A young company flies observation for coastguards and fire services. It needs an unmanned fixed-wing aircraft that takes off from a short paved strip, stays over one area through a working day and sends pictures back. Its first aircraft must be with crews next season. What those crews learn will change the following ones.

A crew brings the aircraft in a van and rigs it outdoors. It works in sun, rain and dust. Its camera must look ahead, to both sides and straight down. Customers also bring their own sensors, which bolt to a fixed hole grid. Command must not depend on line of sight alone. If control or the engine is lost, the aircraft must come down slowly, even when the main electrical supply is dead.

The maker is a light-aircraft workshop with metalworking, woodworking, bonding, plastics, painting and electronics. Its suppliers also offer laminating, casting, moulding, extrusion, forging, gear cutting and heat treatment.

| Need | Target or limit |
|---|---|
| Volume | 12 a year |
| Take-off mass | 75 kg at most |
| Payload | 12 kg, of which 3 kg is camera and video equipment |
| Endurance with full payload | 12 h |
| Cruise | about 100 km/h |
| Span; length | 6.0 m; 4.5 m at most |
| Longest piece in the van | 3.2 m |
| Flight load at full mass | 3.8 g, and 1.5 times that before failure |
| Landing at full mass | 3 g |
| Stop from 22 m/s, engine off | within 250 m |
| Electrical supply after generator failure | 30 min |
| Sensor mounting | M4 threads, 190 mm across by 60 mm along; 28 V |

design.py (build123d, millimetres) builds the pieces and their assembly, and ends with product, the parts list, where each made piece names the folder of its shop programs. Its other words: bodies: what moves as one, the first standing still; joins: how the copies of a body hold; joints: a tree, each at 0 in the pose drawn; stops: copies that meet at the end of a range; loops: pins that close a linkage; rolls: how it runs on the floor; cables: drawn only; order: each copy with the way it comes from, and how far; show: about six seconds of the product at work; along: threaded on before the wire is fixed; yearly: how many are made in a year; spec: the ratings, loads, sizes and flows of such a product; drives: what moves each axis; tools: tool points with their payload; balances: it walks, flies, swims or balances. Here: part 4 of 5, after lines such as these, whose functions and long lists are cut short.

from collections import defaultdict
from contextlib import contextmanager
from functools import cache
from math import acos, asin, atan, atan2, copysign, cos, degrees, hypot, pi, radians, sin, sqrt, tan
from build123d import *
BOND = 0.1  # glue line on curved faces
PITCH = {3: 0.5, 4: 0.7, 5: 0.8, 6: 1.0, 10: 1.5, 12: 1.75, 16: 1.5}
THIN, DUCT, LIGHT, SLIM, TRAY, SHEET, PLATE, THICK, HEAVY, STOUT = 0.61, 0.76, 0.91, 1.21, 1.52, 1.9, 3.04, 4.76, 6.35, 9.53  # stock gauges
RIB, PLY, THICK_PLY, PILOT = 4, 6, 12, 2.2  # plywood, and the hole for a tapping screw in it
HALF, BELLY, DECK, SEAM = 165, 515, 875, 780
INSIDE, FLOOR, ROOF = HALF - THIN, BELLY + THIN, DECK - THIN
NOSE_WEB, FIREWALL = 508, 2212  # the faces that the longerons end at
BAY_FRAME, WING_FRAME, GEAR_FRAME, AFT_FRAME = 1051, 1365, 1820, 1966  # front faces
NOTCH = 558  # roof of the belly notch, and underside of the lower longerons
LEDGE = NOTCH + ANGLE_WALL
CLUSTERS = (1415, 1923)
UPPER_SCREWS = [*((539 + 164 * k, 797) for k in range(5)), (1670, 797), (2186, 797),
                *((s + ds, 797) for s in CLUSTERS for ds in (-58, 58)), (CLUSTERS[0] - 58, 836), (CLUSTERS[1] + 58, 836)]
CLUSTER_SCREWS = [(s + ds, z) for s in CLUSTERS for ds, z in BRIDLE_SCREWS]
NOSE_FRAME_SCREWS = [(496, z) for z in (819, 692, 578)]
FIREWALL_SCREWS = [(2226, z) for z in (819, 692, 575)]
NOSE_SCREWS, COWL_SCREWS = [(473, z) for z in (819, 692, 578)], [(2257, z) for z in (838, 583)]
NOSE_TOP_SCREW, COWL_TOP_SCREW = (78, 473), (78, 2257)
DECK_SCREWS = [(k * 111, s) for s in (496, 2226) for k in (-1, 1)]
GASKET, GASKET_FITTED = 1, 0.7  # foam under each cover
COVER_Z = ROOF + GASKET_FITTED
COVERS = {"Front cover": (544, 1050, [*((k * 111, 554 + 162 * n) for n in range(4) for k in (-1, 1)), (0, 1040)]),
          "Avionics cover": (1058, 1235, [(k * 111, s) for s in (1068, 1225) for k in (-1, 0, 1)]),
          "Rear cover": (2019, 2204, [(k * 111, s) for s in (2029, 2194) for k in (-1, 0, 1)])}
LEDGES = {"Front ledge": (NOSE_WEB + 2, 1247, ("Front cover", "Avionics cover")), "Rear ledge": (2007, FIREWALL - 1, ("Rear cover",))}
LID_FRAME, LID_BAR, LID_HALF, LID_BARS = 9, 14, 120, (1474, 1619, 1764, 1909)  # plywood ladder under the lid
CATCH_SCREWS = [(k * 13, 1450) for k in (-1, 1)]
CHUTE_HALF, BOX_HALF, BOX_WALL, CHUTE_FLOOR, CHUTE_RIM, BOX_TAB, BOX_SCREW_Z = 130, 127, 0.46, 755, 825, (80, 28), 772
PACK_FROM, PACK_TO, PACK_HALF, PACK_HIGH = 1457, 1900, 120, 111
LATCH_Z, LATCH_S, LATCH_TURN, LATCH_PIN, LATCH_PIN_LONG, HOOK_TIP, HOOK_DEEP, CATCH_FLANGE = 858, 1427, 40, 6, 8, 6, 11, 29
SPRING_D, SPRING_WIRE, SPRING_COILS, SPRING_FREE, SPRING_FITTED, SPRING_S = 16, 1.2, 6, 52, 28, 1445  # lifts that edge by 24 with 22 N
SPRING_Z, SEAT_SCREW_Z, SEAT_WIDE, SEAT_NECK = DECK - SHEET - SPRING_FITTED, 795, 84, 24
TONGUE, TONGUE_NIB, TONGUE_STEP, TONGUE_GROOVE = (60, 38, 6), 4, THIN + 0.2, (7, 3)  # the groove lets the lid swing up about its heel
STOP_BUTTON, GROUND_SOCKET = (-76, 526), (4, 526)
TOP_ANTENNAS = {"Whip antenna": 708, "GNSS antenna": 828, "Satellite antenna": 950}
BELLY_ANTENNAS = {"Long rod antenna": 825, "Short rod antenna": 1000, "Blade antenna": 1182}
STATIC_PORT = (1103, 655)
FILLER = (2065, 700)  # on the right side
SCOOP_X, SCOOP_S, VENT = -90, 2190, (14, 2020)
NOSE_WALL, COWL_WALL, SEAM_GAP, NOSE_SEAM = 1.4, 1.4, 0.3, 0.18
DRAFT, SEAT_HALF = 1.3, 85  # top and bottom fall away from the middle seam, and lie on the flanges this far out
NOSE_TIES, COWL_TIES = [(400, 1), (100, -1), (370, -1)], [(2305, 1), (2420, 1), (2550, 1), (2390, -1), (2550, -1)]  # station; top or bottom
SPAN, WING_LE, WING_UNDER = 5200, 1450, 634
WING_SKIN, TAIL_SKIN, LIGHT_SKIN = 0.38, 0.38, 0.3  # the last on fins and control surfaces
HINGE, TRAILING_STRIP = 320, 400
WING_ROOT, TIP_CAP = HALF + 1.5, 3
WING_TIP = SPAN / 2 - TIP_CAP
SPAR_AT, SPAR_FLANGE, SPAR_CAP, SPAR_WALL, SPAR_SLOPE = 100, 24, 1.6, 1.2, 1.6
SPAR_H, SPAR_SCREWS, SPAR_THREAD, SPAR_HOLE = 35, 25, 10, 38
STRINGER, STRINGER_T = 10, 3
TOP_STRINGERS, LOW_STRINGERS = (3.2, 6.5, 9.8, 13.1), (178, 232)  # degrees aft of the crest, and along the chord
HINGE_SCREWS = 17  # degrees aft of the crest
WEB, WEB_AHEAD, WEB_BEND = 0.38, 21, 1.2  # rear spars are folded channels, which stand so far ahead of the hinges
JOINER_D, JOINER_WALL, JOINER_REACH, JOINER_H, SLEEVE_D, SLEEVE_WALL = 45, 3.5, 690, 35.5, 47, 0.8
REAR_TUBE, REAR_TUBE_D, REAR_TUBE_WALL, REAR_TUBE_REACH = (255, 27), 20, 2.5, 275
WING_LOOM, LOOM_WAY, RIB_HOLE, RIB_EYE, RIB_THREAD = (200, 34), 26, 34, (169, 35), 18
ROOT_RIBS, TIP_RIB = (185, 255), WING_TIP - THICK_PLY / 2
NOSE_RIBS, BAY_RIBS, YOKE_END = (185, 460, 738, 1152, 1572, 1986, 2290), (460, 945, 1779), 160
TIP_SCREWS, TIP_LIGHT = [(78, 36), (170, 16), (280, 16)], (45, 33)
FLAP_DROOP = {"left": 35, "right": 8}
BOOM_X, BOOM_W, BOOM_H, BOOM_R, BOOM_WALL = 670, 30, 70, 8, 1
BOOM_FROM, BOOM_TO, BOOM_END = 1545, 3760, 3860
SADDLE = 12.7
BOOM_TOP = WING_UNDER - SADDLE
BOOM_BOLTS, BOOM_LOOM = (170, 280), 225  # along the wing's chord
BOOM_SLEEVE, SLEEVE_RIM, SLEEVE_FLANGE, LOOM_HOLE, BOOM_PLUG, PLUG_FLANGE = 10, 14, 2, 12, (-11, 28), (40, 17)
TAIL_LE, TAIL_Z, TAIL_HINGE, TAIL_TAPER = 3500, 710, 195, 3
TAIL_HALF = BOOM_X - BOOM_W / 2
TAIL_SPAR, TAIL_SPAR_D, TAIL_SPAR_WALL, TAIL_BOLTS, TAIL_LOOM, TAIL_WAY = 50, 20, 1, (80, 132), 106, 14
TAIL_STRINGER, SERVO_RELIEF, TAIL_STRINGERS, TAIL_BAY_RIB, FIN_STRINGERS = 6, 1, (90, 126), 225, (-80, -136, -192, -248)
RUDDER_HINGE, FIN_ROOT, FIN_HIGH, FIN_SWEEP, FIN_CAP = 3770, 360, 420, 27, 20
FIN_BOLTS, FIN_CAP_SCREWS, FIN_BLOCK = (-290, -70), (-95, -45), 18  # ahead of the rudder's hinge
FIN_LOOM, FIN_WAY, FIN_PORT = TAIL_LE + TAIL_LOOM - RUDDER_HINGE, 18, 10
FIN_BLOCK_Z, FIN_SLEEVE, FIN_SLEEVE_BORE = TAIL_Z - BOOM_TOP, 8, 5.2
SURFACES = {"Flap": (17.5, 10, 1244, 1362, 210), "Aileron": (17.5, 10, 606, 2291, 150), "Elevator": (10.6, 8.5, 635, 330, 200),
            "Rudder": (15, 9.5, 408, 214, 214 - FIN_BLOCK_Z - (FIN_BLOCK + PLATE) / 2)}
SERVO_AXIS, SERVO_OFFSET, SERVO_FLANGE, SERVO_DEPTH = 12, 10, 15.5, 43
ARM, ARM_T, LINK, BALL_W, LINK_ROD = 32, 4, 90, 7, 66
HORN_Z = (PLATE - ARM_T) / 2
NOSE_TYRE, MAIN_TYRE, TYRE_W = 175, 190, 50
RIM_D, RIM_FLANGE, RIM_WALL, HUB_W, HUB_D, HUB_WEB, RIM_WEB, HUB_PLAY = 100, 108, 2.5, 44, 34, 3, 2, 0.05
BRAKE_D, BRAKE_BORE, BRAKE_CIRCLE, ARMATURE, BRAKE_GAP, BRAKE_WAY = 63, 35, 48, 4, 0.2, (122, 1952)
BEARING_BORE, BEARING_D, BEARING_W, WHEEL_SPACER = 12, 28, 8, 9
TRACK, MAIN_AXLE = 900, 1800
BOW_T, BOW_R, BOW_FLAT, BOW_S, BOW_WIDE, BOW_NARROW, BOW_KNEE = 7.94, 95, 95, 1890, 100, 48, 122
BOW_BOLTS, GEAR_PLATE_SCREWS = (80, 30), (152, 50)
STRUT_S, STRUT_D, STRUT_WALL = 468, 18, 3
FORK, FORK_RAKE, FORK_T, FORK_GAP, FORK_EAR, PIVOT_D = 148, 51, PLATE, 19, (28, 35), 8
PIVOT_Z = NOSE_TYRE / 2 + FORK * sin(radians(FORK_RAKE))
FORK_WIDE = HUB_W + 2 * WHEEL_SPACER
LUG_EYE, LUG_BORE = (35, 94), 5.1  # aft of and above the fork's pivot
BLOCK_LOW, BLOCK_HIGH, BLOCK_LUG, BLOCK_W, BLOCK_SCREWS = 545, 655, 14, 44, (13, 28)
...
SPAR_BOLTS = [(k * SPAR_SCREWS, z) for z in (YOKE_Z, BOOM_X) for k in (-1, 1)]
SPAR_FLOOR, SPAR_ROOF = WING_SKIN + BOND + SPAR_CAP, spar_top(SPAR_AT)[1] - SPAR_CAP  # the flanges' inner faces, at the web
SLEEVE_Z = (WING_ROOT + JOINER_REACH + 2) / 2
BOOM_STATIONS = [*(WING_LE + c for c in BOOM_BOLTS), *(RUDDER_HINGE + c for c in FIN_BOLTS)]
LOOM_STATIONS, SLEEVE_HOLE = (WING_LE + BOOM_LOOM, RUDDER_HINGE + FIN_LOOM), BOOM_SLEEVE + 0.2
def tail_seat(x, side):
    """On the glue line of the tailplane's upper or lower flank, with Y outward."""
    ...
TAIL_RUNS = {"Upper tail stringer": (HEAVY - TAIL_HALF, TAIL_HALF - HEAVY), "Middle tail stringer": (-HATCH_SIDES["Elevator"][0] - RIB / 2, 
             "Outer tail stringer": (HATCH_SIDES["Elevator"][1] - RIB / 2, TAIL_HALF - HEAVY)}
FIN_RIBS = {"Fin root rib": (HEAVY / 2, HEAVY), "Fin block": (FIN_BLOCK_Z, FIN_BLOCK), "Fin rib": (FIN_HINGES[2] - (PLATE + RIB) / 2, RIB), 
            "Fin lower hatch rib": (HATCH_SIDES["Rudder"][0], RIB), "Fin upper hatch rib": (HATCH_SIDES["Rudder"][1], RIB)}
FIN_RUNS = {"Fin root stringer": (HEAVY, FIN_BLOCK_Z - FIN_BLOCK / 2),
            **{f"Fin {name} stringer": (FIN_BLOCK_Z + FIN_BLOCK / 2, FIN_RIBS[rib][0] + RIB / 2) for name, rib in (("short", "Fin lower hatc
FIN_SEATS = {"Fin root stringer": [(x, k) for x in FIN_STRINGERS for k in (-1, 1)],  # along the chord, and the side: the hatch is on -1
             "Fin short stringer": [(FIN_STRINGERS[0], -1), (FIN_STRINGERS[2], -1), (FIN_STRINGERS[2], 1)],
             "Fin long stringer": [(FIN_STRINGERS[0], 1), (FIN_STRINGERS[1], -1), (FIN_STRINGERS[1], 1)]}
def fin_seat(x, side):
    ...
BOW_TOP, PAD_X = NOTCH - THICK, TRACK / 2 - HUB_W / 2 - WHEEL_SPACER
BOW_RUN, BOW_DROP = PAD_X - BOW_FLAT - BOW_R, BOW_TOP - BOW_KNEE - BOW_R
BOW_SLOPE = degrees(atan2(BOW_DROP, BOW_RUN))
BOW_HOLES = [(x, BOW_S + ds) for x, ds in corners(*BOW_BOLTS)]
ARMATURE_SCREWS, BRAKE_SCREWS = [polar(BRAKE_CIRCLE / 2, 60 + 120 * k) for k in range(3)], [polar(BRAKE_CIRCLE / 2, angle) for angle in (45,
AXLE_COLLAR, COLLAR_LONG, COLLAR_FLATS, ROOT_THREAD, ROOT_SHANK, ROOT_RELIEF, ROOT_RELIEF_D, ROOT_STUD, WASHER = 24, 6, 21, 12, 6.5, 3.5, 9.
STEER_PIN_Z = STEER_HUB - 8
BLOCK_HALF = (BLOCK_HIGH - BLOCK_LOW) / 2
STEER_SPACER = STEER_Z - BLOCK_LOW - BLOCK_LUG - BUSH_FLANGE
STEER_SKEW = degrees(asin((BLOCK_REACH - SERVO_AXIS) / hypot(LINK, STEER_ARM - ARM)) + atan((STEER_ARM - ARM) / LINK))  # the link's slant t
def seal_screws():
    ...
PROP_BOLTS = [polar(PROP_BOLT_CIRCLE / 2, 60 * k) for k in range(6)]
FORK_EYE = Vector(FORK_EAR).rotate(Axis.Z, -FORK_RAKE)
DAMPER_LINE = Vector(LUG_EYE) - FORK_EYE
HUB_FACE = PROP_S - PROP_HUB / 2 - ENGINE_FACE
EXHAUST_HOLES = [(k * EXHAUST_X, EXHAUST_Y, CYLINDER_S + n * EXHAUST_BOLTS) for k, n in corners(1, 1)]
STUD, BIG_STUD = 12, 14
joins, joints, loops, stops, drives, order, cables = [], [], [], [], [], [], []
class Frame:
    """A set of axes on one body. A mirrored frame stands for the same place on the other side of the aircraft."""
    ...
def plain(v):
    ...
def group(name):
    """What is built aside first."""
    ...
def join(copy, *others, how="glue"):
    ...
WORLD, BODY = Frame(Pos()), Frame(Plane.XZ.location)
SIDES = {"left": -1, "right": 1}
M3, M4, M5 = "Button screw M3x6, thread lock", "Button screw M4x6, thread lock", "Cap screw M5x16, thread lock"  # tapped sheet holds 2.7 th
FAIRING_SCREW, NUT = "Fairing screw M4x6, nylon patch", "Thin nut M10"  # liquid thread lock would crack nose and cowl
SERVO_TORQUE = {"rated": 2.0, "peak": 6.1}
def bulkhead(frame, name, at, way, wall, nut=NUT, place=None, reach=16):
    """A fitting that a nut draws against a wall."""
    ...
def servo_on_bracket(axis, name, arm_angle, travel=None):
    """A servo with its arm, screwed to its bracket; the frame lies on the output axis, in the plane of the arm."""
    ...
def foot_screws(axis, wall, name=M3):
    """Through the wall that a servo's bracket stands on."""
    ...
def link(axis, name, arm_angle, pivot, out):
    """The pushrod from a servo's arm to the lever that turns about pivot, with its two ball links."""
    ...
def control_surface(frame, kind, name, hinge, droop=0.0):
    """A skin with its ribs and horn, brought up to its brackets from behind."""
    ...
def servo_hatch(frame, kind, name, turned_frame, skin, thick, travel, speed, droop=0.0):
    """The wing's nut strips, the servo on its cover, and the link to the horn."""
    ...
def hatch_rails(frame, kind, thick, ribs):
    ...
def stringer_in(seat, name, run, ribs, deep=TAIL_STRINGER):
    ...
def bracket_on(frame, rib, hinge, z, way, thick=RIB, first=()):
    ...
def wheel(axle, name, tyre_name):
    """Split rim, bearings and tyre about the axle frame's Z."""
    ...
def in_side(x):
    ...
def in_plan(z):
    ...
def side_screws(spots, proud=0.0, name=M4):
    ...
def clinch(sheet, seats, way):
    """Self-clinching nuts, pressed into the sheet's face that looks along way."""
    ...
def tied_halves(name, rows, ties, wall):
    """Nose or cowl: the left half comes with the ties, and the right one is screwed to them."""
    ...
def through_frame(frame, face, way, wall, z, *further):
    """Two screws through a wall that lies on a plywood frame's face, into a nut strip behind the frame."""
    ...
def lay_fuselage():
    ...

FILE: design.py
def lay_main_gear(frames):
    plate = join(BODY.step(BODY.put("Gear plate", in_plan(NOTCH - THICK / 2)), Y * -60), frames["Gear frame"], frames["Aft frame"])
    BODY.screws("Cap screw M5x8, thread lock", [(x, LEDGE, BOW_S + ds) for x, ds in corners(*GEAR_PLATE_SCREWS)], Y, Y * 320)
    for k in (-1, 1):
        join(BODY.step(BODY.put("Backing plate", in_plan(NOTCH + STOUT / 2) * Pos(k * BOW_BOLTS[0], BOW_S)), Y * 330), plate)
        join(BODY.step(BODY.stand("Cable bush", (k * BRAKE_WAY[0], NOTCH, BRAKE_WAY[1]), Y), Y * 12), plate)
    with group("main gear") as gear:
        BODY.step(BODY.put("Main gear bow"))
        for side, k in SIDES.items():
            pad = BODY * Plane((k * PAD_X, MAIN_TYRE / 2, MAIN_AXLE), x_dir=Z * -k, z_dir=X * k)
            pad.step(pad.put("Main axle"), Z * 35)
            pad.step(pad.stand("Washer M12", (0, 0, -BOW_T), -Z), Z * -25)
            pad.step(pad.stand("Lock nut M12", (0, 0, -BOW_T - WASHER), -Z), Z * -20)
            axle = pad * Pos(0, 0, WHEEL_SPACER + HUB_W / 2)
            rim = axle.on(f"{side} wheel")
            pad.step([pad.put("Brake magnet"), rim.put("Brake armature", Pos(0, 0, -HUB_WEB))], Z * 90)
            pad.screws("Brake screw M4x16, thread lock", [p - Z * BOW_T for p in BRAKE_SCREWS], -Z)
            axle.step(wheel(axle, f"{side} wheel", "Main tyre"), Z * 80)
            rim.screws("Armature screw M3x8, thread lock", [p + Z * RIM_WEB for p in ARMATURE_SCREWS], Z)
            axle.step(axle.put("Wheel spacer", Pos(0, 0, (HUB_W + WHEEL_SPACER) / 2)), Z * 30)
            axle.step(axle.stand("Lock nut M10", (0, 0, HUB_W / 2 + WHEEL_SPACER)), Z * 20)
    BODY.step(gear, Y * -60)
    BODY.screws("Bolt M6x25, thread lock", [(x, BOW_TOP - BOW_T, s) for x, s in BOW_HOLES], -Y)


def lay_nose_gear():
    strut_axis = WORLD * Pos(0, -STRUT_S)
    block_frame = strut_axis * Pos(0, 0, BLOCK_LOW + BLOCK_HALF)
    with group("steering block") as block_unit:
        block = WORLD.step(block_frame.put("Steering block"))
        for k in (-1, 1):
            join(WORLD.step(block_frame.stand("Steering bush", (0, 0, k * (BLOCK_HALF - BLOCK_LUG)), Z * -k), Z * -k * 20, Y * 50), block, how="press")
    WORLD.step(block_unit, Y * 70)
    BODY.screws(M5, [(*p, NOSE_WEB + POST_WALL) for p in BLOCK_HOLES], Z, Z * POST_DEEP)
    turning = strut_axis.on("nose steering")
    WORLD.step(turning.put("Strut spacer", Pos(0, 0, STEER_Z - STEER_SPACER / 2)), Y * 50)
    arm = WORLD.step(turning.put("Steering arm", Pos(0, 0, STEER_Z)), Y * 50)
    pivot = turning * Plane((0, 0, PIVOT_Z), x_dir=-Y, z_dir=-X)  # X aft, Y up
    fork = (pivot * Rot(0, 0, -FORK_RAKE)).on("nose fork")
    slant = degrees(atan2(DAMPER_LINE.Y, DAMPER_LINE.X))
    barrel, rod = (pivot * Pos(FORK_EYE) * Rot(0, 0, slant)).on("damper body"), (pivot * Pos(*LUG_EYE) * Rot(0, 0, slant)).on("damper rod")
    with group("nose leg") as leg:
        strut = WORLD.step(turning.put("Nose strut", Pos(0, 0, PIVOT_Z)))
        join(pivot.step(pivot.put("Damper lug"), X * 40), strut, how="weld")  # TIG fillets
        damper = pivot.step([barrel.put("Damper body"), rod.put("Damper rod"), rod.stand("Bump stop", (-17, 0, 0), -X)], X * 50)
        join(pivot.step(rod.stand("Damper pin", (0, 0, -6)), Z * 20), damper[1], how="press")
        pivot.step([fork.put("Pivot sleeve", Pos(*at)) for at in ((0, 0), FORK_EAR)], Z * 30)
        for side, k in SIDES.items():
            pivot.step(fork.put(f"{side.title()} fork plate"), Z * -k * 40)
        fork.screws("Bolt M5x35", [(*at, FORK_GAP / 2 + FORK_T) for at in ((0, 0), FORK_EAR)], Z)
        fork.step([fork.stand("Lock nut M5", (*at, -FORK_GAP / 2 - FORK_T), -Z) for at in ((0, 0), FORK_EAR)], Z * -12)
        axle = fork * Pos(FORK, 0)
        rolling = wheel(axle, "nose wheel", "Nose tyre")
        with group("nose wheel on its axle") as unit:
            axle.step(rolling)
            axle.step(axle.put("Nose axle"), Z * 70)
            for k in (-1, 1):
                axle.step(axle.put("Wheel spacer", Pos(0, 0, k * (HUB_W + WHEEL_SPACER) / 2)), Z * k * 15)
        axle.step(unit, X * 130)
        for k in (-1, 1):
            axle.screws("Axle screw M6x12, thread lock", [(0, 0, k * (FORK_WIDE / 2 + FORK_T))], Z * k)
    WORLD.step(leg, Z * -160)
    join(WORLD.step(turning.stand("Steering pin", (-14, 0, STEER_Z + STEER_PIN_Z), X), X * -35), arm, strut, how="press")
    axis = WORLD * Pos(0, -STRUT_S, STEER_Z + ARM_T / 2) * Pos(polar(LINK, -STEER_SKEW) + polar(STEER_ARM - ARM, 90 - STEER_SKEW))
    servo, pair = servo_on_bracket(axis, "nose steering", 90 - STEER_SKEW)
    WORLD.step(servo, Y * 60)
    foot_screws(axis, SHEET)
    link(axis, "nose steering", 90 - STEER_SKEW, polar(-LINK, -STEER_SKEW), [Y * 40])
    turning.hinge("nose steering", "airframe", [-30, 30])
    drives.append({"joint": "nose steering", "by": pair, **{key: round(torque * STEER_ARM / ARM, 1) for key, torque in SERVO_TORQUE.items()}, "speed": 100})
    fork.hinge("nose fork", "nose steering", [0, 15], holds_by=damper[:2])
    stops.append({"joint": "nose fork", "at": 15, "between": [damper[2], damper[0]]})
    barrel.hinge("damper eye", "nose fork")
    joints.append({"name": "damper", "type": "slide", "on": "damper body", "moves": "damper rod", "at": plain(barrel.point(50, 0, 0)), "axis": plain(barrel.way(-X)), "range": [0, 14]})
    rod.close("damper rod", "nose steering")
    return axis

def lay_equipment(frames):
    join(BODY.step(BODY.put("Tank pad", in_plan(FLOOR + TANK_PAD) * Pos(0, sum(TANK_STRAPS) / 2)), Y * 370), "Lower shell-1")
    BODY.step([BODY.put("Tank cradle", Pos(0, 0, s)) for s in TANK_STRAPS], Y * 370)
    for name, s in (("Wing frame", TANK_FROM - TANK_PAD), ("Gear frame", TANK_TO)):
        join(BODY.step(BODY.put("Tank pad", Pos(0, SILL - PAD_WIDE / 2, s)), Y * 370), frames[name])
    with group("tank") as tank_unit:
        tank = BODY.step(BODY.put("Fuel tank"))
        join(BODY.step(BODY.stand("Tank fitting", (0, TANK_TOP, TANK_NECK), Y), Y * 200), tank, how="snap")
        for s, way in zip(TANK_STRAPS, (-1, 1)):
            join(BODY.step(BODY.put("Tank liner", Pos(0, 0, s)), Z * way * 130), tank, how="press")
    BODY.step(tank_unit, Y * 370)
    BODY.step([BODY.put("Tank strap", Pos(0, 0, s)) for s in TANK_STRAPS], Y * 330)
    BODY.screws(M4, [(k * TRAY_SCREW_X, LEDGE + TRAY + LIGHT, s) for s in TANK_STRAPS for k in (-1, 1)], Y)
    BODY.step(BODY.put("Parachute box"), Y * 130)
    through_frame(frames["Wing frame"], WING_FRAME + PLY, 1, BOX_WALL, BOX_SCREW_Z)
    through_frame(frames["Aft frame"], AFT_FRAME, -1, BOX_WALL, BOX_SCREW_Z)
    for mirrored, longeron in zip((False, True), frames["longerons"]):
        hand = Frame(BODY.place, mirrored)
        for s in CLUSTERS:
            join(hand.step(hand.put("Bridle plate", Pos(SHEET - INSIDE, 0, s) * Rot(0, 180, 0)), X * 8, Y * 110), longeron)
    deck = WORLD * Pos(0, 0, LEDGE + TRAY)
    for name in TRAYS:
        with group(name.lower()) as loaded:
            BODY.step(BODY.put(name, in_plan(LEDGE + TRAY / 2)))
            for box, (kind, on, x, s) in BOXES.items():
                if on == name:
                    WORLD.step(deck.put(box, Pos(x, -s)), Z * 20)
                    deck.screws(M3, [(x + u, v - s, 2) for u, v in box_screws(kind)], Z)
            if name == "Avionics tray":
                WORLD.step(deck.put("Reserve battery", Pos(0, -RESERVE_S)), Z * 20)
                deck.screws(M3, [(x, s - RESERVE_S, 2) for x, s in corners(*RESERVE_SCREWS)], Z)
            for pcb_name, (x, s) in BOARDS.items() if name == "Avionics tray" else ():
                pcb, spots = deck * Pos(x, -s, BOARD_SPACER), corners(BOARD_SCREWS[0] / 2, BOARD_SCREWS[1] / 2)
                WORLD.step([pcb.stand("Board spacer", (*p, -BOARD_SPACER)) for p in spots], Z * 20)
                if pcb_name == "Carrier board":
                    with group("autopilot") as unit:
                        WORLD.step(pcb.put("Autopilot", Pos(*AUTOPILOT_AT, BOARD_T + BOARD_SPACER)))
                        WORLD.step([pcb.stand("Board spacer", (*p, BOARD_T)) for p in AUTOPILOT_HOLES], Z * -20)
                        WORLD.step(pcb.put(pcb_name), Z * -20)
                        pcb.screws("Board screw M3x16, thread lock", AUTOPILOT_HOLES, -Z)
                WORLD.step(unit if pcb_name == "Carrier board" else pcb.put(pcb_name), Z * 30)
                pcb.screws("Board screw M3x12, thread lock", [(*p, BOARD_T) for p in spots], Z)
        BODY.step(loaded, Y * 330)
        BODY.screws(M4, [(x, LEDGE + TRAY, s) for x, s in tray_screws(name)], Y)
    for name, at, face, way in (("Generator regulator", REGULATOR_AT, NOSE_WEB, [Y * 330]), ("Ignition unit", IGNITION_AT, FIREWALL + SHEET, [Z * 70])):
        BODY.step(BODY.put(name, Pos(*at, face)), *way)
        BODY.screws(M4, [(*p, face - SHEET) for p in unit_holes(*at)], -Z)
    for side, k in SIDES.items():
        rail = BODY * Pos(k * RAIL_X, RAIL_Z, RAIL_S) * Rot(0, 90 - 90 * k, 0)
        with group(f"{side} payload rail") as unit:
            sheet = rail.step(rail.put("Payload rail"))
            clinch(sheet, [(k * RAIL_NUT_X, RAIL_Z - SHEET, RAIL_S + z) for z in RAIL_NUTS], -Y)
            for face, way in ((NOSE_WEB + SHEET, Z), (BAY_FRAME - SHEET, -Z)):
                clinch(sheet, [(x, z, face) for x, z in RAIL_HOLES if x * k > 0], way)
            if k > 0:
                bulkhead(rail, "Payload socket", (-SHEET, RAIL_SOCKET, 0), -X, SHEET, "Thin nut M16")
        BODY.step(unit, Y * 190)
    BODY.screws(M4, [(*p, NOSE_WEB - SHEET) for p in RAIL_HOLES], -Z)
    BODY.screws("Button screw M4x12, thread lock", [(*p, BAY_FRAME + PLY) for p in RAIL_HOLES], Z)
    for name, (s, z), k in (("Static port", STATIC_PORT, -1), ("Filler valve", FILLER, 1)):
        bulkhead(BODY, name, (k * HALF, z, s), X * k, THIN)
    for x, z in GROMMETS.values():
        join(BODY.step(BODY.stand("Grommet", (x, z, FIREWALL)), Z * 20), frames["Firewall"], how="snap")
    BODY.step(BODY.put("Fuel pump", Pos(*PUMP_AT, AFT_FRAME + PLY)), Z * 20, Y * 130)
    BODY.screws("Button screw M4x12, thread lock", [(*p, AFT_FRAME) for p in unit_holes(*PUMP_AT)], -Z)


def lay_latch(frame):
    axis = BODY * Plane((0, LATCH_Z - ARM, LATCH_S - (ARM_T + LATCH_PIN_LONG - 2) / 2), x_dir=-X, z_dir=-Z)
    arm = axis.on("release arm")
    servo, pair = servo_on_bracket(axis, "release", 90, [0, LATCH_TURN])
    with group("release") as release:
        axis.step(servo)
        axis.step(arm.stand("Latch pin", (0, ARM, -ARM_T / 2), -Z), Z * -10)
        arm.screws("Latch screw M3x12, thread lock", [(0, ARM, -ARM_T / 2 - LATCH_PIN_LONG)], -Z)
    with group("spring seat") as unit:
        BODY.step(BODY.put("Spring seat"))
        BODY.step(release, Y * 60)
        foot_screws(axis, SHEET)
    BODY.step(unit, Z * 10, Y * 90)
    through_frame(frame, WING_FRAME + PLY, 1, SHEET, SEAT_SCREW_Z, Z * 90, Y * 90)
    BODY.step(BODY.stand("Lid spring", (0, SPRING_Z, SPRING_S), Y), Y * 40)
    drives.append({"joint": "release servo", "by": pair, **SERVO_TORQUE, "speed": 300})
    return axis


def lay_tubes():
    for name, centre, turn, reach in zip(("Wing joiner", "Rear tube"), (JOINER, REAR_TUBE), LOCK_TURNS, (JOINER_REACH, REAR_TUBE_REACH)):
        WORLD.step(wing_axes("left").put(name, Pos(*centre) * Rot(0, 0, turn)), X * (reach + HALF + 30))
    BODY.screws(M4, [(-STOP_X, z + PLATE, s) for s, z in TUBE_TOPS], Y, Y * 220)


def lay_engine():
    case = BODY * Pos(0, THRUST_Z, ENGINE_FACE)
    wall, feet = FIREWALL - ENGINE_FACE, corners(*PILLARS)
    case.step([case.stand("Engine isolator", (*p, wall + SHEET)) for p in feet], Z * 20)
    case.step([case.stand("Lock nut M6", (*p, wall), -Z) for p in feet], Z * -15)
    case.step([case.put("Engine pillar", Pos(*p, -HEAVY - PILLAR / 2)) for p in feet], Z * 20)
    skew = degrees(asin((CARB_S - wall - SHEET - SERVO_AXIS) / LINK))
    carb = case * Plane((0, THROTTLE_Y, CARB_S), x_dir=X, z_dir=-Y)  # Y aft, Z down
    axis, idle = carb * Pos(polar(LINK, 180 + skew)), 90 + skew - 40
    servo, pair = servo_on_bracket(axis, "throttle", idle)
    case.step(servo, Z * 130)
    foot_screws(axis, SHEET)
    shaft = (case * Rot(0, 0, PROP_TURNED)).on("propeller")
    with group("cooling baffle") as cooling:
        baffle = case.step(case.put("Cooling baffle"))
        for at in BAFFLE_WAYS.values():
            join(case.step(case.stand("Small grommet", (*at, DUCT)), Z * 10), baffle, how="snap")
        for side in SIDES:
            case.step(case.put(f"{side.title()} shroud"), Z * 20)
        spots = [(k * x, y) for x, y in SHROUD_SCREWS for k in (-1, 1)]
        case.screws("Shroud screw M3x8", [(*p, 2 * DUCT) for p in spots], Z)
        case.step([case.stand("Lock nut M3", (*p, 0), -Z) for p in spots], Z * -10)
        case.step(case.put("Baffle seal", Pos(0, 0, -SEAL_T)), Z * -10)
        case.step([case.stand("Washer M3", (*p, -SEAL_T), -Z) for p in seal_screws()], Z * -6)
        case.screws("Shroud screw M3x8", [(*p, -SEAL_T - SEAL_WASHER) for p in seal_screws()], -Z)
        case.step([case.stand("Lock nut M3", (*p, DUCT)) for p in seal_screws()], Z * 10)
    with group("engine") as unit:
        engine = case.step([case.put("Engine"), shaft.put("Crankshaft"), carb.on("throttle").put("Throttle lever", Rot(0, 0, idle))])
        case.step(cooling, Z * -200)
        case.step(case.put("Engine plate", Pos(0, 0, -HEAVY / 2)), Z * -8, Y * -170)
        case.screws("Bolt M6x16, thread lock", [(*p, -HEAVY) for p in corners(ENGINE_BOLTS, ENGINE_BOLTS)], -Z)
    case.step(unit, Z * 130)
    case.screws("Bolt M6x20, thread lock", [(*p, DUCT) for p in feet], Z)
    for side, k in SIDES.items():
        case.step(case.put(f"{side.title()} silencer"), Y * -20, Z * 120)
        case.screws(M5, [(x, y - 5, z) for x, y, z in EXHAUST_HOLES if x * k > 0], -Y)
    link(axis, "throttle", idle, polar(LINK, skew), [Z * -13, Y * 18, Z * -140])
    carb.on("throttle").hinge("throttle", "airframe", [0, 80])
    drives.append({"joint": "throttle", "by": pair, **SERVO_TORQUE, "speed": 200})
    (shaft * Rot(180, 0, 0)).hinge("propeller", "airframe")
    drives.append({"joint": "propeller", "by": engine[:2], "rated": 10, "peak": 13, "speed": 7000 * 6})
    return shaft, axis


def lay_covers(shaft):
    BODY.step(WORLD.put("Parachute", Pos(0, -(PACK_FROM + PACK_TO) / 2, CHUTE_FLOOR + BOX_WALL)), Y * 130)
    with group("upper shell") as unit:
        upper = BODY.step(BODY.put("Upper shell"))
        for name, (_, _, covers) in LEDGES.items():
            with group(name.lower()) as fitted:
                plate = join(BODY.step(BODY.put(name, in_plan(ROOF - SLIM / 2))), upper)
                clinch(plate, [(x, ROOF - SLIM, s) for c in covers for x, s in COVERS[c][2]], -Y)
            BODY.step(fitted, Y * -110)
        for name, (x, s) in (("Stop button", STOP_BUTTON), ("Ground socket", GROUND_SOCKET)):
            bulkhead(BODY, name, (x, DECK, s), Y, THIN + SLIM, "Thin nut M16")
    BODY.step(unit, Y * 120)
    side_screws(UPPER_SCREWS + CLUSTER_SCREWS + NOSE_FRAME_SCREWS[:1] + FIREWALL_SCREWS[:1])
    BODY.screws(M4, [(x, DECK, s) for x, s in DECK_SCREWS], Y)
    with group("parachute lid") as unit:
        lid = BODY.step(BODY.put("Parachute lid"))
        frame = join(BODY.step(BODY.put("Lid frame", in_plan(DECK - LID_FRAME / 2)), Y * -30), lid)
        join(BODY.step(BODY.put("Lid tongue", Plane((0, DECK, LID_BARS[-1] + LID_BAR / 2 + TONGUE[1]), X, Y)), Y * -30), lid, frame)
    BODY.step(BODY.put("Lid catch", in_side(0) * Pos(LATCH_S, DECK) * Rot(0, 180, 0)), X * -14, Y * 40)
    BODY.step(unit, Z * -10, Y * 50)
    BODY.screws(M3, [(x, DECK + THIN, s) for x, s in CATCH_SCREWS], Y)
    with group("front cover") as front:
        BODY.step(BODY.put("Front cover", in_plan(COVER_Z + LIGHT / 2)))
        for name, s in TOP_ANTENNAS.items():
            bulkhead(WORLD, name, (0, -s, COVER_Z + LIGHT), Z, LIGHT, place=Pos(0, -s, COVER_Z + LIGHT))
    turret = WORLD * Pos(0, -TURRET_S, TURRET_Z)
    rear = NOSE_WEB - SHEET - TRAY
    with group("turret shelf") as braced:
        clinch(BODY.step(BODY.put("Turret shelf")), [(*p, rear) for p in SHELF_SCREWS], -Z)
        clinch("Turret shelf-1", [(x, SHELF_Z, s) for x, s in STAY_SCREWS], -Y)
        clinch(BODY.step(BODY.put("Shelf stay"), Y * 20), [(*p, rear) for p in POST_HEAD], -Z)
        BODY.screws(M4, [(x, SHELF_Z + 2 * TRAY, s) for x, s in STAY_SCREWS], Y)
    with group("nose") as unit:  # cone, turret and probe come off as one, and the halves unscrew round the turret
        parts = WORLD.step([turret.put("Turret base"), turret.on("turret pan").put("Turret fork"), turret.on("turret tilt").put("Turret ball")])
        spots = corners(TURRET_SCREWS, TURRET_SCREWS)
        WORLD.step([turret.stand("Turret damper", (*p, TURRET_TOP)) for p in spots], Z * 15)
        WORLD.step(braced, Z * 20)
        turret.screws(M4, [(*p, TURRET_TOP + DAMPER + TRAY) for p in spots], Z)
        bulkhead(BODY, "Pitot probe", (0, PROBE_Z, SHELF_FROM), -Z, TRAY)
        for n in range(TRIM_PLATES):
            BODY.step(BODY.put("Trim weight", in_plan(SHELF_Z + TRAY + (n + 0.5) * TRIM[2]) * Pos(0, TRIM_S)), Y * 70)
        BODY.screws("Trim bolt M5x60", [(x, SHELF_Z + TRAY + TRIM_PLATES * TRIM[2], s) for x, s in TRIM_BOLTS], Y)
        BODY.step([BODY.stand("Lock nut M5", (x, SHELF_Z, s), -Y) for x, s in TRIM_BOLTS], Y * -14)
        tied_halves("nose", nose_curve(), NOSE_TIES, NOSE_WALL)
    BODY.step(unit, Z * -80)
    BODY.screws(M4, [(*p, NOSE_WEB) for p in SHELF_SCREWS], Z, Z * 70, Y * 170)
    BODY.screws("Button screw M4x8, thread lock", [(*p, NOSE_WEB + POST_WALL) for p in POST_HEAD], Z, Z * 70, Y * 40)
    turret.on("turret pan").hinge("turret pan", "airframe")
    (turret * Plane.YZ).on("turret tilt").hinge("turret tilt", "turret pan", [-90, 10])
    drives.extend({"joint": name, "by": parts[k:k + 2], "rated": 0.1, "peak": 0.3, "speed": 90} for k, name in enumerate(("turret pan", "turret tilt")))
    for name, (_, _, spots) in COVERS.items():
        BODY.step(BODY.put(name.replace("cover", "gasket"), in_plan(ROOF + GASKET / 2)), Y * 20)
        BODY.step(front if name == "Front cover" else BODY.put(name, in_plan(COVER_Z + LIGHT / 2)), Y * 30)
        BODY.screws(M4, [(x, COVER_Z + LIGHT, s) for x, s in spots], Y)
    tied_halves("cowl", cowl_curve(), COWL_TIES, COWL_WALL)
    for wall, spots, (x, s) in ((NOSE_WALL, NOSE_SCREWS, NOSE_TOP_SCREW), (COWL_WALL, COWL_SCREWS, COWL_TOP_SCREW)):
        side_screws(spots, wall - THIN, FAIRING_SCREW)
        proud = wall + (SEAT_HALF - x + 3.8) * tan(radians(DRAFT))
        BODY.screws(FAIRING_SCREW, [(k * x, ROOF + proud, s) for k in (-1, 1)], Y)
    BODY.screws(FAIRING_SCREW, [(x, FLOOR - proud, s) for x, s in COWL_TOP_NUTS[2:]], -Y)
    shaft.step(shaft.put("Propeller", Pos(0, 0, HUB_FACE + PROP_HUB / 2)), Z * 50)
    shaft.step(shaft.put("Pressure plate", Pos(0, 0, HUB_FACE + PROP_HUB + THICK / 2)), Z * 20)
    shaft.screws("Propeller bolt M5x45, thread lock", [p + Z * (HUB_FACE + PROP_HUB + THICK) for p in PROP_BOLTS], Z)


def wing_axes(side):
    return Frame(Plane((0, -WING_LE, WING_UNDER), -Y, -X).location, side == "right")


def lay_wing(side):
    wing, hinge = wing_axes(side), (HINGE, SURFACES["Flap"][0])
    with group(f"{side} wing") as unit:
        spar = wing.step(wing.put(f"{side.title()} main spar"))
        join(wing.step(wing.stand("Small grommet", (SPAR_AT, SPAR_H, WING_MIDDLE), -X), X * -15), spar, how="snap")
        for k, level, slope in ((1, SPAR_FLOOR, 0), (-1, SPAR_ROOF, SPAR_SLOPE)):
            flange = wing * Pos(SPAR_AT + SPAR_WALL, level) * Rot(0, 0, slope)
            join(flange.step(flange.put("Spar doubler", in_plan(k * SHEET / 2)), X * 30), spar)
        noses = wing.step([join(wing.put("Nose rib" if z in NOSE_RIBS else "Tip nose rib", Pos(0, 0, z)), spar) for z in (*NOSE_RIBS, TIP_RIB)], X * -30)
        stations = [*(("Root rib", z) for z in ROOT_RIBS), ("Boom rib", BOOM_X), *(("Wing rib", z) for z in WING_RIBS), ("Tip rib", TIP_RIB)]
        ribs = wing.step([join(wing.put(name, Pos(0, 0, z)), spar) for name, z in stations], X * 40)
        rib_at = {z: rib for (_, z), rib in zip(stations, ribs)}
        yoke = join(wing.step(wing.put("Sleeve yoke", Pos(0, 0, YOKE_Z)), X * 40), spar, ribs[0])
        wing.screws("Spar screw M5x10, thread lock", [(SPAR_AT, SPAR_H + y, z) for y, z in SPAR_BOLTS], -X)
        join(wing.step(wing.put("Joiner sleeve", Pos(*JOINER, SLEEVE_Z), X), Z * -580), yoke, *ribs[:4])
        inner, strips = [], []
        for z in WING_HINGES:
            rib = rib_at[z - (PLATE + RIB) / 2]
            bracket_on(wing, rib, hinge, z, 1)
            if z in SLOT_HINGES:
                strip = wing * under_skin(HINGE_SCREWS) * Pos(0, -WEB - SHEET / 2, z)
                strips.append(join(strip.step(strip.put("Nut strip", PLAN), Y * 10), rib))
        for name, (first, last) in STRINGER_RUNS.items():
            low = [Pos(c, WING_SKIN + BOND) * Rot(0, 0, 180) for c in LOW_STRINGERS] if name == "Inner stringer" else []
            for seat in (*map(under_skin, TOP_STRINGERS), *low):
                inner.append(stringer_in(wing * seat, name, (first, last), [rib_at[z] for z in WING_RIBS if first < z < last], STRINGER))
        web = join(wing.step(wing.put(f"{side.title()} wing rear spar"), X * 40), *ribs, *strips)
        tails = wing.step([join(wing.put("Trailing rib", Pos(0, 0, z)), web) for z in (ROOT_RIBS[0], BAY_RIBS[0], COVE_FROM - RIB / 2)], X * 30)
        inner.append(join(wing.step(wing.put("Trailing strip", Pos(0, 0, (WING_ROOT + COVE_FROM) / 2)), X * 20), *tails))
        skin = join(wing.step(wing.put(f"{side.title()} wing skin"), Z * -(WING_TIP - WING_ROOT + 20)), spar, web, *noses, *ribs, *tails, *inner)
        wing.screws(M3, HINGE_HEADS, HINGE_WAY)
        join(wing.step(wing.put("Boom plug", Plane((BOOM_LOOM, -SADDLE, BOOM_X), X, Y), Y), Y * -30), skin)
        droops = {"Flap": FLAP_DROOP[side], "Aileron": 0}
        surfaces = {kind: control_surface(wing, kind, f"{side} {kind.lower()}", hinge, droop) for kind, droop in droops.items()}
        wing.step(wing.put("Wing hinge wire", Pos(*hinge, (COVE_FROM + WING_TIP) / 2)), Z * (WING_TIP - COVE_FROM + 10))
        for kind, travel, speed in (("Flap", [droops["Flap"] - 35, droops["Flap"]], 30), ("Aileron", [-20, 20], 150)):
            servo_hatch(wing, kind, f"{side} {kind.lower()}", surfaces[kind], skin, WING_SKIN, travel, speed, droops[kind])
        with group(f"{side} tip") as tip:
            wing.step(wing.put("Tip cap", Pos(0, 0, WING_TIP + TIP_CAP / 2)))
            bulkhead(wing, "Tip light", (*TIP_LIGHT, SPAN / 2), Z, TIP_CAP)
        wing.step(tip, Z * 30)
        wing.screws("Tapping screw 2.9x19", [(*p, SPAN / 2) for p in TIP_SCREWS], Z)
    wing.step(unit, Z * 600)
    for name, head, way in zip(("Lock screw M5x20, thread lock", "Lock screw M5x25, thread lock"), LOCK_HEADS, LOCK_WAYS):
        wing.screws(name, [head + Z * z for z in ROOT_RIBS], way)


def fin_axes(side):
    return Frame(Plane((BOOM_X, -RUDDER_HINGE, BOOM_TOP), -Y, Z).location, side == "left")


def tail_axes(side):
    return Frame(Plane((0, -TAIL_LE, TAIL_Z), -Y, -X).location, side == "right")


def lay_boom(side):
    fin, boom = fin_axes(side), BODY * Pos(SIDES[side] * BOOM_X, BOOM_TOP)
    with group(f"{side} fin") as fin_unit:
        web = fin.step(fin.put("Fin rear spar", even=Y))
        ribs = fin.step([join(fin.put(name, Pos(0, 0, z)), web) for name, (z, _) in FIN_RIBS.items()], X * -30)
        for rib, z, (_, thick) in zip(ribs, FIN_HINGES, FIN_RIBS.values()):
            bracket_on(fin, rib, (0, 0), z, 1, thick, [X * -32])
        inner = hatch_rails(fin, "Rudder", LIGHT_SKIN, ribs[-2:])
        for name, (first, last) in FIN_RUNS.items():
            met = [rib for rib, (z, thick) in zip(ribs, FIN_RIBS.values()) if first - thick < z < last + thick]
            inner += [stringer_in(fin * fin_seat(*seat), name, (first, last), met) for seat in FIN_SEATS[name]]
        fin.step([join(fin.stand("Fin sleeve", (TAIL_LE + c - RUDDER_HINGE, 0, FIN_BLOCK_Z), Y), ribs[1]) for c in TAIL_BOLTS], Y * 35)
        skin = join(fin.step(fin.put(f"{side.title()} fin skin", even=Y), X * -380), web, *ribs, *inner)
    with group(f"{side} boom") as unit:
        tube_copy = boom.step(boom.put("Boom"))
        boom.step([join(boom.stand("Boom sleeve", (0, -BOOM_H, s), Y), tube_copy) for s in BOOM_STATIONS], Y * -80)
        join(boom.step(boom.put("Boom nose", Pos(0, 0, BOOM_FROM) * Rot(0, 180, 0)), Z * -20), tube_copy)
        join(boom.step(boom.put("Boom tail", Pos(0, 0, BOOM_TO)), Z * 20), tube_copy)
        join(boom.step(boom.stand("Small grommet", (0, 0, LOOM_STATIONS[1]), Y), Y * 15), tube_copy, how="snap")
        join(boom.step(BODY.put("Boom saddle", Plane((SIDES[side] * BOOM_X, WING_UNDER - SADDLE / 2, WING_LE), Z, Y)), Y * 40), tube_copy)
        fin.step(fin_unit, Z * 30)
        boom.screws("Bolt M6x80, thread lock", [(0, -BOOM_H - SLEEVE_FLANGE, s) for s in BOOM_STATIONS[2:]], -Y)
        rudder = control_surface(fin, "Rudder", f"{side} rudder", (0, 0))
        fin.step(fin.put("Rudder hinge wire", Pos(0, 0, FIN_HIGH / 2)), Z * (FIN_HIGH + 10))
        fin.step(fin.put("Fin cap", Pos(0, 0, FIN_HIGH), Y), Z * 20)
        fin.screws("Tapping screw 2.9x19", [(c, 0, FIN_HIGH + 4) for c in FIN_CAP_SCREWS], Z, Z * FIN_CAP)
        servo_hatch(fin, "Rudder", f"{side} rudder", rudder, skin, LIGHT_SKIN, [-25, 25], 150)
    return unit

def lay_tail():
    tail, hinge = tail_axes("left"), (TAIL_HINGE, 0)
    with group("tailplane") as plane_unit:
        spar = tail.step(tail.put("Tail spar", Pos(TAIL_SPAR, 0)))
        hinged = {z - copysign((PLATE + RIB) / 2, z): z for z in TAIL_HINGES}
        rib_at = {}
        for z in sorted([0, *hinged, *(k * z for z in (TAIL_BAY_RIB, *HATCH_SIDES["Elevator"]) for k in (-1, 1))], key=abs):
            rib_at[z] = join(tail.step(tail.put("Tail rib", Pos(0, 0, z)), Z * (copysign(TAIL_HALF + 20, z) - z)), spar)
            if z in hinged:
                bracket_on(tail, rib_at[z], hinge, hinged[z], copysign(1, z))
        ribs = list(rib_at.values())
        ribs += [join(tail.step(tail.put("Tail end rib", Pos(0, 0, k * (TAIL_HALF - HEAVY / 2))), Z * k * 20), spar) for k in (-1, 1)]
        for k, rib in zip((-1, 1), ribs[-2:]):
            join(tail.step(tail.stand("Cable bush", (TAIL_LOOM, 0, k * (TAIL_HALF - HEAVY)), Z * -k), Z * -k * 10), rib)
        inner = [rail for side, k in SIDES.items() for rail in hatch_rails(tail_axes(side), "Elevator", TAIL_SKIN, [rib_at[-k * z] for z in HATCH_SIDES["Elevator"]])]
        for name, run in TAIL_RUNS.items():
            for first, last in [run, (-run[1], -run[0])] if name == "Outer tail stringer" else [run]:
                met = [rib for z, rib in rib_at.items() if first < z < last]
                inner += [stringer_in(tail * tail_seat(x, 1 if name == "Upper tail stringer" else -1), name, (first, last), met) for x in TAIL_STRINGERS]
        web = join(tail.step(tail.put("Tail rear spar"), X * 40), *ribs)
        skin = join(tail.step(tail.put("Tailplane skin"), Z * (2 * TAIL_HALF + 20)), web, *ribs, *inner)
        join(tail.step(tail.put("Elevator centre", Pos(*hinge)), X * 40), web)
        halves = {side: control_surface(tail_axes(side), "Elevator", f"{side} elevator", hinge) for side in SIDES}
        tail.step(tail.put("Elevator hinge wire", Pos(*hinge)), Z * (2 * TAIL_HALF + 10))
        for side in SIDES:
            servo_hatch(tail_axes(side), "Elevator", f"{side} elevator", halves[side], skin, TAIL_SKIN, [-25, 25], 150)
    with group("tail") as unit:
        tail.step(plane_unit)
        for side in SIDES:
            tail_axes(side).step(lay_boom(side), Z * 60)
            tail_axes(side).screws("Tail bolt M5x40, thread lock", [(c, 0, BOOM_X + FIN_FLANK) for c in TAIL_BOLTS], Z)
    WORLD.step(unit, Z * -40, Y * -500)
    BODY.screws("Bolt M6x100, thread lock", [(k * BOOM_X, BOOM_TOP - BOOM_H - SLEEVE_FLANGE, s) for s in BOOM_STATIONS[:2] for k in (-1, 1)], -Y)


wheels = []
FRAMES = lay_fuselage()
lay_main_gear(FRAMES)
STEERING_SERVO = lay_nose_gear()
lay_equipment(FRAMES)
RELEASE_SERVO = lay_latch(FRAMES["Wing frame"])
lay_tubes()
SHAFT, THROTTLE_SERVO = lay_engine()
lay_covers(SHAFT)
for wing_side in SIDES:
    lay_wing(wing_side)
lay_tail()


# ---------------------------------------------------------------- cables, hoses and bridles
# Supply rails
#   28 V bus, 18 A from the engine's generator through its regulator, 30 A with the battery that floats on it, or from the ground socket; fused at 25, 30 and 15 A.
#   The flight cap on the ground socket is the master switch: it closes the switch inputs of both batteries' protection boards.
#   7.4 V reserve, 5 A, from a battery of 2.6 Ah that the bus keeps charged (1 A fuse): through diodes it backs the release servo, its controller and the autopilot, for 4 hours.
#   Two 28 V drive rails, each through a 16 A relay that its own fuse and its own contact of the stop button hold in: each feeds a servo converter (9.3 A at most on the battery, 15 A fuse),
#   the right one also ignition (2 A fuse) and fuel pump (1 A).
#   Two 8.4 V servo rails, 25 A each, from those converters to the carrier board. Each has five servos that draw 1.6 A at rated torque and 5 A in a stall, and each servo
#   has a 7 A fuse and a core of its own. Left: that side's flap, aileron, elevator and rudder, and the throttle. Right: its four, and the steering.
#   5 V, 1 A, for the autopilot alone (0.6 A): a step-down module on the carrier board, fed through diodes from the bus and from the reserve.
#   5 V, 2 A, for what lies outside (0.6 A): a second module behind its own fuse; feeds GNSS receiver, satellite modem and level sensor.
# Motors, sensors and switches
#   Flap, aileron, elevator and rudder servos (driver and encoder inside): autopilot pulse outputs 1 to 8; 14-core cable to each wing plug, then a 3-core lead to each;
#   those of the tail part at the boom plugs. The wing's cable and the boom's leads have slack, to be plugged in before wing and boom are pushed home.
#   Steering and throttle servos: pulse outputs 9 and 10, a 3-core lead each. Tip lights: 28 V on two cores of the wing cables.
#   Engine: ignition unit with two plug leads, and a lead from the Hall and head temperature sensors; a 4-core lead brings both signals to the carrier board and lets
#   it kill the engine before the parachute opens. It is started from outside, at the propeller. Fuel pump: drive rail, 2-core lead.
#   Turret motors, encoders and gyros (drivers and slip ring inside): one cable from the video processor, which the bus feeds (3 A fuse).
#   Parachute release servo: left servo rail or reserve, 7 A fuse, 3-core lead. Its pulse comes from a controller of its own on the carrier board. That is called by the autopilot,
#   by the command radio's switch output, or by a bus under 18 V in flight. It kills the engine first, and opens once the Hall sensor has counted the propeller down to rest, or else after 3 s.
#   Supply watch: the autopilot reads bus, both servo rails and reserve through dividers, and the battery's current and charge over a serial lead; a discharge tells of a failed generator.
#   Wheel brakes, 28 V 0.4 A each, 2 A fuse: a low-side switch on the carrier board, which the autopilot pulses; a 2-core lead down the back of each leg.
#   Stop button: two contacts, 4-core lead to the relays' coils. In flight the autopilot also holds both coils over a second lead, so that no one break drops a rail.
#   Payload socket: bus (5 A fuse) and a serial lead.
#   Radios and transponder: bus (2 A fuses), a serial lead each, coaxial leads to their antennas. GNSS receiver and satellite modem: a 4-core lead each.
#   Pitot probe and static port: hoses to the autopilot.
# The bridles are strops of 4 mm steel wire rope (9 kN each) with thimbles, up to the pack's webbing riser
# The looms' ties and the plugs at the leads' ends are left out

POWER, SIGNAL, COAX, HOSE, CORD, ROPE = "red rubber", "black rubber", "grey rubber", "yellow rubber", "orange fabric", "stainless steel"


def cable(d, finish, *points):
    """Runs from corner to corner, each (x, height, station) or a place in the world, with bends of four diameters."""
    points = [p if isinstance(p, Vector) else BODY.point(*p) for p in points]
    ways = [(b - a).normalized() for a, b in zip(points, points[1:])]
    through = [(points[0], ways[0])]
    for corner, before, after in zip(points[1:], ways, ways[1:]):
        cut = 4 * d * max(tan(radians(before.get_angle(after)) / 2), 0.2)
        through += [(corner - before * cut, before), (corner + after * cut, after)]
    cables.append({"d": d, "finish": finish, "through": [["airframe", plain(at), plain(way)] for at, way in [*through, (points[-1], ways[-1])]]})


def plug(pcb, name, z):
    """Up from a board's connector to that height."""
    (x, s), (u, v) = BOARDS[f"{pcb} board"], PLUGS[f"{pcb} board"][name]
    return [(x + u, LEDGE + TRAY + BOARD_SPACER + BOARD_T, s - v), (x + u, z, s - v)]


def socket(box, number, z=None):
    """Aft from a cased unit's socket, and up to that height."""
    kind, _, x, s = BOXES[box]
    x, level, s = x + SOCKETS[number], LEDGE + TRAY + SOCKET_Z, s + BOX_SIZES[kind][1] / 2 + SOCKET_REACH
    return [(x, level, s), (x, level, s + 26), *([(x, z, s + 26)] if z else [])]


def loom(pcb, name, over, x, z, last):
    """From a board, across at that height to a lane of the cable way beside the tank, and aft in it to the last station."""
    start = plug(pcb, name, over)
    return [*start, (x, over, start[1][2]), (x, z, WING_FRAME - 40), (x, z, last)]


def through_baffle(name, dx=0.0):
    x, y = BAFFLE_WAYS[name]
    return [(x + dx, THRUST_Z + y, ENGINE_FACE + k * 25) for k in (-1, 1)]


def grommet(name, dx, dz, ahead, behind):
    x, z = GROMMETS[name]
    return [(x + dx, z + dz, FIREWALL - ahead), (x + dx, z + dz, FIREWALL + behind)]


def wire_avionics():
    """In the front bay the leads keep under the payload's room, or beside it."""
    for box, name, z in (("Command radio", "command radio", 612), ("Transponder", "transponder", 636), ("Video processor", "video processor", 612), ("Video radio", "video radio", 642)):
        cable(4, POWER, *plug("Distribution", name, z), *socket(box, 3, z)[::-1])
    for box, name, z in (("Command radio", "command radio", 608), ("Transponder", "transponder", 601), ("Video processor", "video", 624)):
        cable(3, SIGNAL, *plug("Carrier", name, z), *([(-108, z, BAY_FRAME + 20)] if "radio" in name else []), *socket(box, 0, z)[::-1])
    cable(3, SIGNAL, *socket("Video radio", 2, 604), *socket("Video processor", 1, 604)[::-1])
    cable(4, POWER, *plug("Distribution", "carrier", 604), *plug("Carrier", "supply", 604)[::-1])
    for side, z in (("left", 660), ("right", 615)):
        cable(5, POWER, *plug("Distribution", f"{side} converter", z), *socket(f"{side.title()} servo converter", 2, z)[::-1])
        cable(6, POWER, *plug("Carrier", f"{side} supply", 622), *socket(f"{side.title()} servo converter", 1, 622)[::-1])
    cable(6, POWER, *plug("Distribution", "battery", 648), *socket("Battery", 1, 648)[::-1])
    cable(3, SIGNAL, *plug("Carrier", "gauge", 641), *socket("Battery", 2, 641)[::-1])
    cable(3, SIGNAL, *plug("Carrier", "hold", 618), *plug("Distribution", "hold", 618)[::-1])
    cell = LEDGE + TRAY + RESERVE[2] + SOCKET_REACH
    cable(4, POWER, *plug("Carrier", "reserve", 616), (-RESERVE_SOCKET, 616, RESERVE_S), (-RESERVE_SOCKET, cell, RESERVE_S))
    for pcb, d, finish, dz in (("Distribution", 4, POWER, 2), ("Carrier", 3, SIGNAL, -2)):
        z, level = 680 + 2 * dz, RAIL_Z + RAIL_SOCKET + dz
        cable(d, finish, *plug(pcb, "payload", z), (108, z, BAY_FRAME + 15), (108, z, BAY_FRAME - 15), (150, z, 950), (150, level, RAIL_S), (RAIL_X - SHEET + BIG_STUD, level, RAIL_S))
    for (x, s), name, d, finish in ((GROUND_SOCKET, "ground", 6, POWER), (STOP_BUTTON, "stop", 3, SIGNAL)):
        z = 815 - 2 * d
        cable(d, finish, *plug("Distribution", name, z), (110, z, BAY_FRAME + 15), (110, z, s + 12), (x + 3, z, s + 12), (x + 3, DECK - BIG_STUD, s))
    x, s = GROUND_SOCKET
    start = socket("Battery", 0, 620)
    cable(3, SIGNAL, *start, (-130, 620, start[-1][2]), (-130, 790, start[-1][2]), (-130, 790, s + 14), (x - 4, 790, s + 14), (x - 4, DECK - BIG_STUD, s))
    cable(3, SIGNAL, (RESERVE_SOCKET, cell, RESERVE_S), (RESERVE_SOCKET, 795, RESERVE_S), (-110, 795, BAY_FRAME + 25), (-110, 795, s + 18), (x, 795, s + 18), (x, DECK - BIG_STUD, s))
    mast, heel = COVER_Z + LIGHT - STUD, BELLY + STUD
    start = socket("Command radio", 1, 618)
    for name, finish, run in (("Whip antenna", COAX, [*start, (-136, 618, start[-1][2]), (-136, 845, start[-1][2])]),
                              ("GNSS antenna", SIGNAL, plug("Carrier", "GNSS", 835)), ("Satellite antenna", SIGNAL, plug("Carrier", "satellite", 830))):
        cable(3, finish, *run, (0, run[-1][1], TOP_ANTENNAS[name]), (0, mast, TOP_ANTENNAS[name]))
    for name, box, z in (("Long rod antenna", "Video radio", 604), ("Short rod antenna", "Command radio", 626), ("Blade antenna", "Transponder", 630)):
        s = BELLY_ANTENNAS[name]
        drop = [(0, z, COAX_WAY), (0, heel + 18, COAX_WAY), (0, heel + 18, s)] if s < COAX_WAY else [(0, z, s)]
        cable(3, COAX, *socket(box, 1 + (box != "Video radio"), z), *drop, (0, heel, s))
    cable(6, SIGNAL, *socket("Video processor", 2, 630), (128, 630, 990), (128, 775, 960), (120, 775, NOSE_WEB - 30), (40, 770, STAY_S + 40), (0, 770, TURRET_S),
          (0, TURRET_Z + TURRET_TOP + 10, TURRET_S))
    x, s = (a + k * b for a, b, k in zip(BOARDS["Carrier board"], AUTOPILOT_AT, (1, -1)))
    top = LEDGE + TRAY + 2 * BOARD_SPACER + BOARD_T + AUTOPILOT_HIGH
    cable(4, HOSE, (0, PROBE_Z, SHELF_FROM + STUD), (0, PROBE_Z, TRIM_S - 4), (0, 780, TRIM_S - 4), (-40, 780, 220), (-110, 775, NOSE_WEB - 30), (-110, 775, BAY_FRAME + 25), (x, 775, s), (x, top, s))
    cable(4, HOSE, (STUD - HALF, *STATIC_PORT[::-1]), (-125, *STATIC_PORT[::-1]), (x - 8, STATIC_PORT[1], s), (x - 8, top, s))
    lead = STEERING_SERVO.point(SERVO_OFFSET, 0, SERVO_DEPTH)
    cable(3, SIGNAL, *plug("Carrier", "steering", 786), (110, 786, BAY_FRAME + 25), (110, 786, NOSE_WEB + 20), (lead.X, 786, -lead.Y), lead)


def wire_engine_bay():
    (rx, rz), (ix, iz), (px, pz) = REGULATOR_AT, IGNITION_AT, PUMP_AT
    cable(6, POWER, *plug("Distribution", "generator", rz + 36), (rx - 22, rz + 36, BAY_FRAME + 40), (rx - 22, rz + 36, NOSE_WEB + 36))
    cable(6, POWER, (rx + 20, rz + 18, NOSE_WEB + 36), (rx + 20, rz + 18, NOSE_WEB + 80), (-145, rz + 18, NOSE_WEB + 80), (-158, 606, 760), (-158, 606, 2090),
          *grommet("generator", 0, 3, 82, 40), *through_baffle("generator"), (0, 640, 2500), (0, THRUST_Z - 52, 2500))
    back = FIREWALL + SHEET + 26
    for finish, dx, run in ((POWER, 2.5, loom("Distribution", "ignition", 606, 146, 588, 2060)), (SIGNAL, -2.5, loom("Carrier", "engine", 654, 156, 596, 2060))):
        cable(3, finish, *run, *grommet("ignition", dx, 0, 50, 45), (ix + dx, iz + 14, FIREWALL + 45), (ix + dx, iz + 14, back))
    for side, k in SIDES.items():
        cable(5, POWER, (ix + 12 * k, iz - 12, back), (ix + 12 * k, iz - 12, back + 45), (k * 140, iz - 5, back + 50), (k * 150, 670, back + 45), (k * 182, 700, back + 35), *through_baffle(f"{side} plug"),
              (k * 174, THRUST_Z, ENGINE_FACE + CYLINDER_S - 10))
    cable(3, SIGNAL, (ix - 24, iz + 12, back), (ix - 24, iz + 12, back + 20), *through_baffle("sensors"), (12, THRUST_Z - 41, ENGINE_FACE + 25))
    lead = THROTTLE_SERVO.point(SERVO_OFFSET, 0, SERVO_DEPTH)
    cable(3, SIGNAL, *loom("Carrier", "throttle", 602, -159, 598, 2080), *grommet("generator", 0, -3.5, 50, 18), (lead.X, 640, -lead.Y), lead)
    cable(3, POWER, *loom("Distribution", "pump", 600, 142, 596, 2040), (142, pz + 30, 2040), (px - 25, pz + 30, 2040), (px - 25, pz, 2040), (px - 25, pz, AFT_FRAME + PLY + 36))
    lead = RELEASE_SERVO.point(SERVO_OFFSET, 0, SERVO_DEPTH)
    cable(3, SIGNAL, *plug("Carrier", "lid release", 690), (-118, 770, 1200), (lead.X, lead.Z, WING_FRAME - 40), lead)
    cable(3, SIGNAL, *plug("Carrier", "fuel level", HOSE_Z), (0, HOSE_Z, 1300), (0, HOSE_Z, TANK_NECK - 19))
    fitting_side = lambda x: (x, HOSE_Z, TANK_NECK + sqrt(19**2 - x**2))
    cable(6, HOSE, fitting_side(-14), (-14, HOSE_Z, 1880), (px, 715, 1940), (px, 715, 1995), (px, pz - 18, 1995))
    cable(6, HOSE, (px + 20, pz, AFT_FRAME + PLY + 36), (px + 20, pz, 2060), *grommet("fuel", 0, 0, 90, 75), (GROMMETS["fuel"][0], THRUST_Z - 20, FIREWALL + 75))
    cable(6, HOSE, fitting_side(0), (0, HOSE_Z, FILLER[0]), (90, *FILLER[::-1]), (HALF - STUD, *FILLER[::-1]))
    cable(5, HOSE, fitting_side(VENT[0]), (VENT[0], HOSE_Z, VENT[1]), (VENT[0], BELLY + STUD, VENT[1]))
    eye = Vector(INSIDE - SHEET, 0) + BRIDLE_EYE
    for s, end in zip(CLUSTERS, (PACK_FROM, PACK_TO)):
        for k in (-1, 1):
            cable(4, ROPE, *((k * (eye.X - run), eye.Y - run, s) for run in (-1, 14)), (k * 108, CHUTE_RIM + 8, end))
    cable(3, CORD, (-14, LATCH_Z + 5, LATCH_S + SHEET), (-14, SPRING_Z, PACK_FROM))  # keeps the lid with the pilot chute, which springs out and draws the canopy


def wire_brake(k):
    (x, s), edge, knee = BRAKE_WAY, MAIN_AXLE + BOW_NARROW / 2 + 2, PAD_X - BOW_T / 2
    shoulder = trace((BOW_FLAT, BOW_TOP), 0, [(0, BOW_R, -BOW_SLOPE)], -BOW_T / 2)[0] @ 1
    foot = shoulder + Vector(BOW_RUN, -BOW_DROP)
    leg = [(x, s, NOTCH + 20), (x, s, NOTCH - 22), (shoulder.X, BOW_S + BOW_WIDE / 2 + 2, shoulder.Y), (foot.X, edge, foot.Y), (knee, edge + 4, BOW_KNEE + 18),
           (PAD_X + 4, MAIN_AXLE + BRAKE_D / 2 + 22, MAIN_TYRE / 2), (PAD_X + 4, MAIN_AXLE + BRAKE_D / 2, MAIN_TYRE / 2)]
    cable(3, SIGNAL, *loom("Carrier", "brakes", 642 + 2 * k, k * 152, NOTCH + 20, BOW_S), *((k * across, z, station) for across, station, z in leg))


def wire_wing(side):
    k, wing, fin, tail = SIDES[side], wing_axes(side), fin_axes(side), tail_axes(side)
    (u, v), (s, z) = WING_LOOM, in_fuselage(WING_LOOM)
    lane, fork = k * (HALF - BIG_STUD - 5), BAY_RIBS[0] + 10
    cable(6, SIGNAL, *loom("Carrier", f"{side} wing", 632, lane, 607, s), (lane, z - 6.5, s))
    slack = [(u, v, HALF + 11), (u, v, 400), (u + 70, v - 4, 400), (u + 70, v - 10, 300), (u - 36, v - 14, 300), (u - 36, v - 12, 415), (u, v, 440), (u, v, fork)]
    cable(6, SIGNAL, *(wing.point(*p) for p in slack))

    def root(du, dv):
        return wing.point(u + du, v + dv, fork)

    def servo_end(frame, kind):
        case = frame * servo_seat(kind) * Pos(SERVO_OFFSET - 20, SERVO_AXIS, SERVO_DEPTH - 6)
        return [case.point(-22, 0, 0), case.point(0, 0, 0)]

    for kind, du in (("Flap", 0), ("Aileron", -4)):
        cable(3, SIGNAL, root(du / 4, -2), wing.point(u + du, v - 4, SURFACES[kind][3] + 4), *servo_end(wing, kind))
    for finish, dv in ((POWER, 1.2), (SIGNAL, -1.2)):
        middle, level = WING_MIDDLE, SPAR_H + dv
        cable(2, finish, root(-4, level - v), *(wing.point(*p) for p in ((u - 4, level, middle), (TIP_LIGHT[0], level, middle), (TIP_LIGHT[0], TIP_LIGHT[1] + dv, SPAN / 2 - STUD))))
    for n, kind in ((1, "Elevator"), (-1, "Rudder")):
        down, up, across = BOOM_LOOM - 2 * n, FIN_LOOM + 2 * n, k * (BOOM_X + 10 * n)
        under, over = (wing.point(down, end - SADDLE, BOOM_X) for end in BOOM_PLUG)
        cable(3, SIGNAL, root(4, 2 * n), *(wing.point(*p) for p in ((u + 4, v + 2 * n, 560), (down, v + 2 * n, 630), (down, v + 2 * n, BOOM_X))), over)
        run = [under, wing.point(down, -45 - 4 * n, BOOM_X),
               (across, WING_UNDER - 45 - 4 * n, WING_LE + BOOM_BOLTS[1] - 14),
               *((across, BOOM_TOP - down_by, station) for down_by, station in ((60, 1920), (35, 1920), (35, 1800), (10, 1800), (10, 1960))), (across, BOOM_TOP - 32, BOOM_STATIONS[2] + 40), fin.point(up, 2 * (n > 0), -32)]
        if kind == "Elevator":
            cable(3, SIGNAL, *run, fin.point(up, 2, FIN_BLOCK_Z + 1), tail.point(TAIL_LOOM + 2, 1, SURFACES[kind][3] - HORN_Z + SERVO_DEPTH))
        else:
            cable(3, SIGNAL, *run, fin.point(up, 0, 130), fin.point(up, 0, servo_end(fin, kind)[1].Z - BOOM_TOP), servo_end(fin, kind)[-1])


wire_avionics()
wire_engine_bay()
for wing_side in SIDES:
    wire_wing(wing_side)
    wire_brake(SIDES[wing_side])

# ---------------------------------------------------------------- the product


def thread(male, size, start, end):
    return {"male": male, "d": size, "pitch": PITCH[size], "from": plain(Vector(start)), "to": plain(Vector(end))}


def tappings(size, mouths, way, depth):
    return [thread(False, size, mouth, Vector(mouth) + way * depth) for mouth in mouths]


def bought(name, finish, grams, threads=(), **more):
    return {"bought": name, "finish": finish, "grams": grams, **({"threads": list(threads)} if threads else {}), **more}


STUD_THREAD, BIG_STUD_THREAD = [thread(True, 10, (0, 0, 0), (0, 0, -STUD))], [thread(True, 16, (0, 0, 0), (0, 0, -BIG_STUD))]
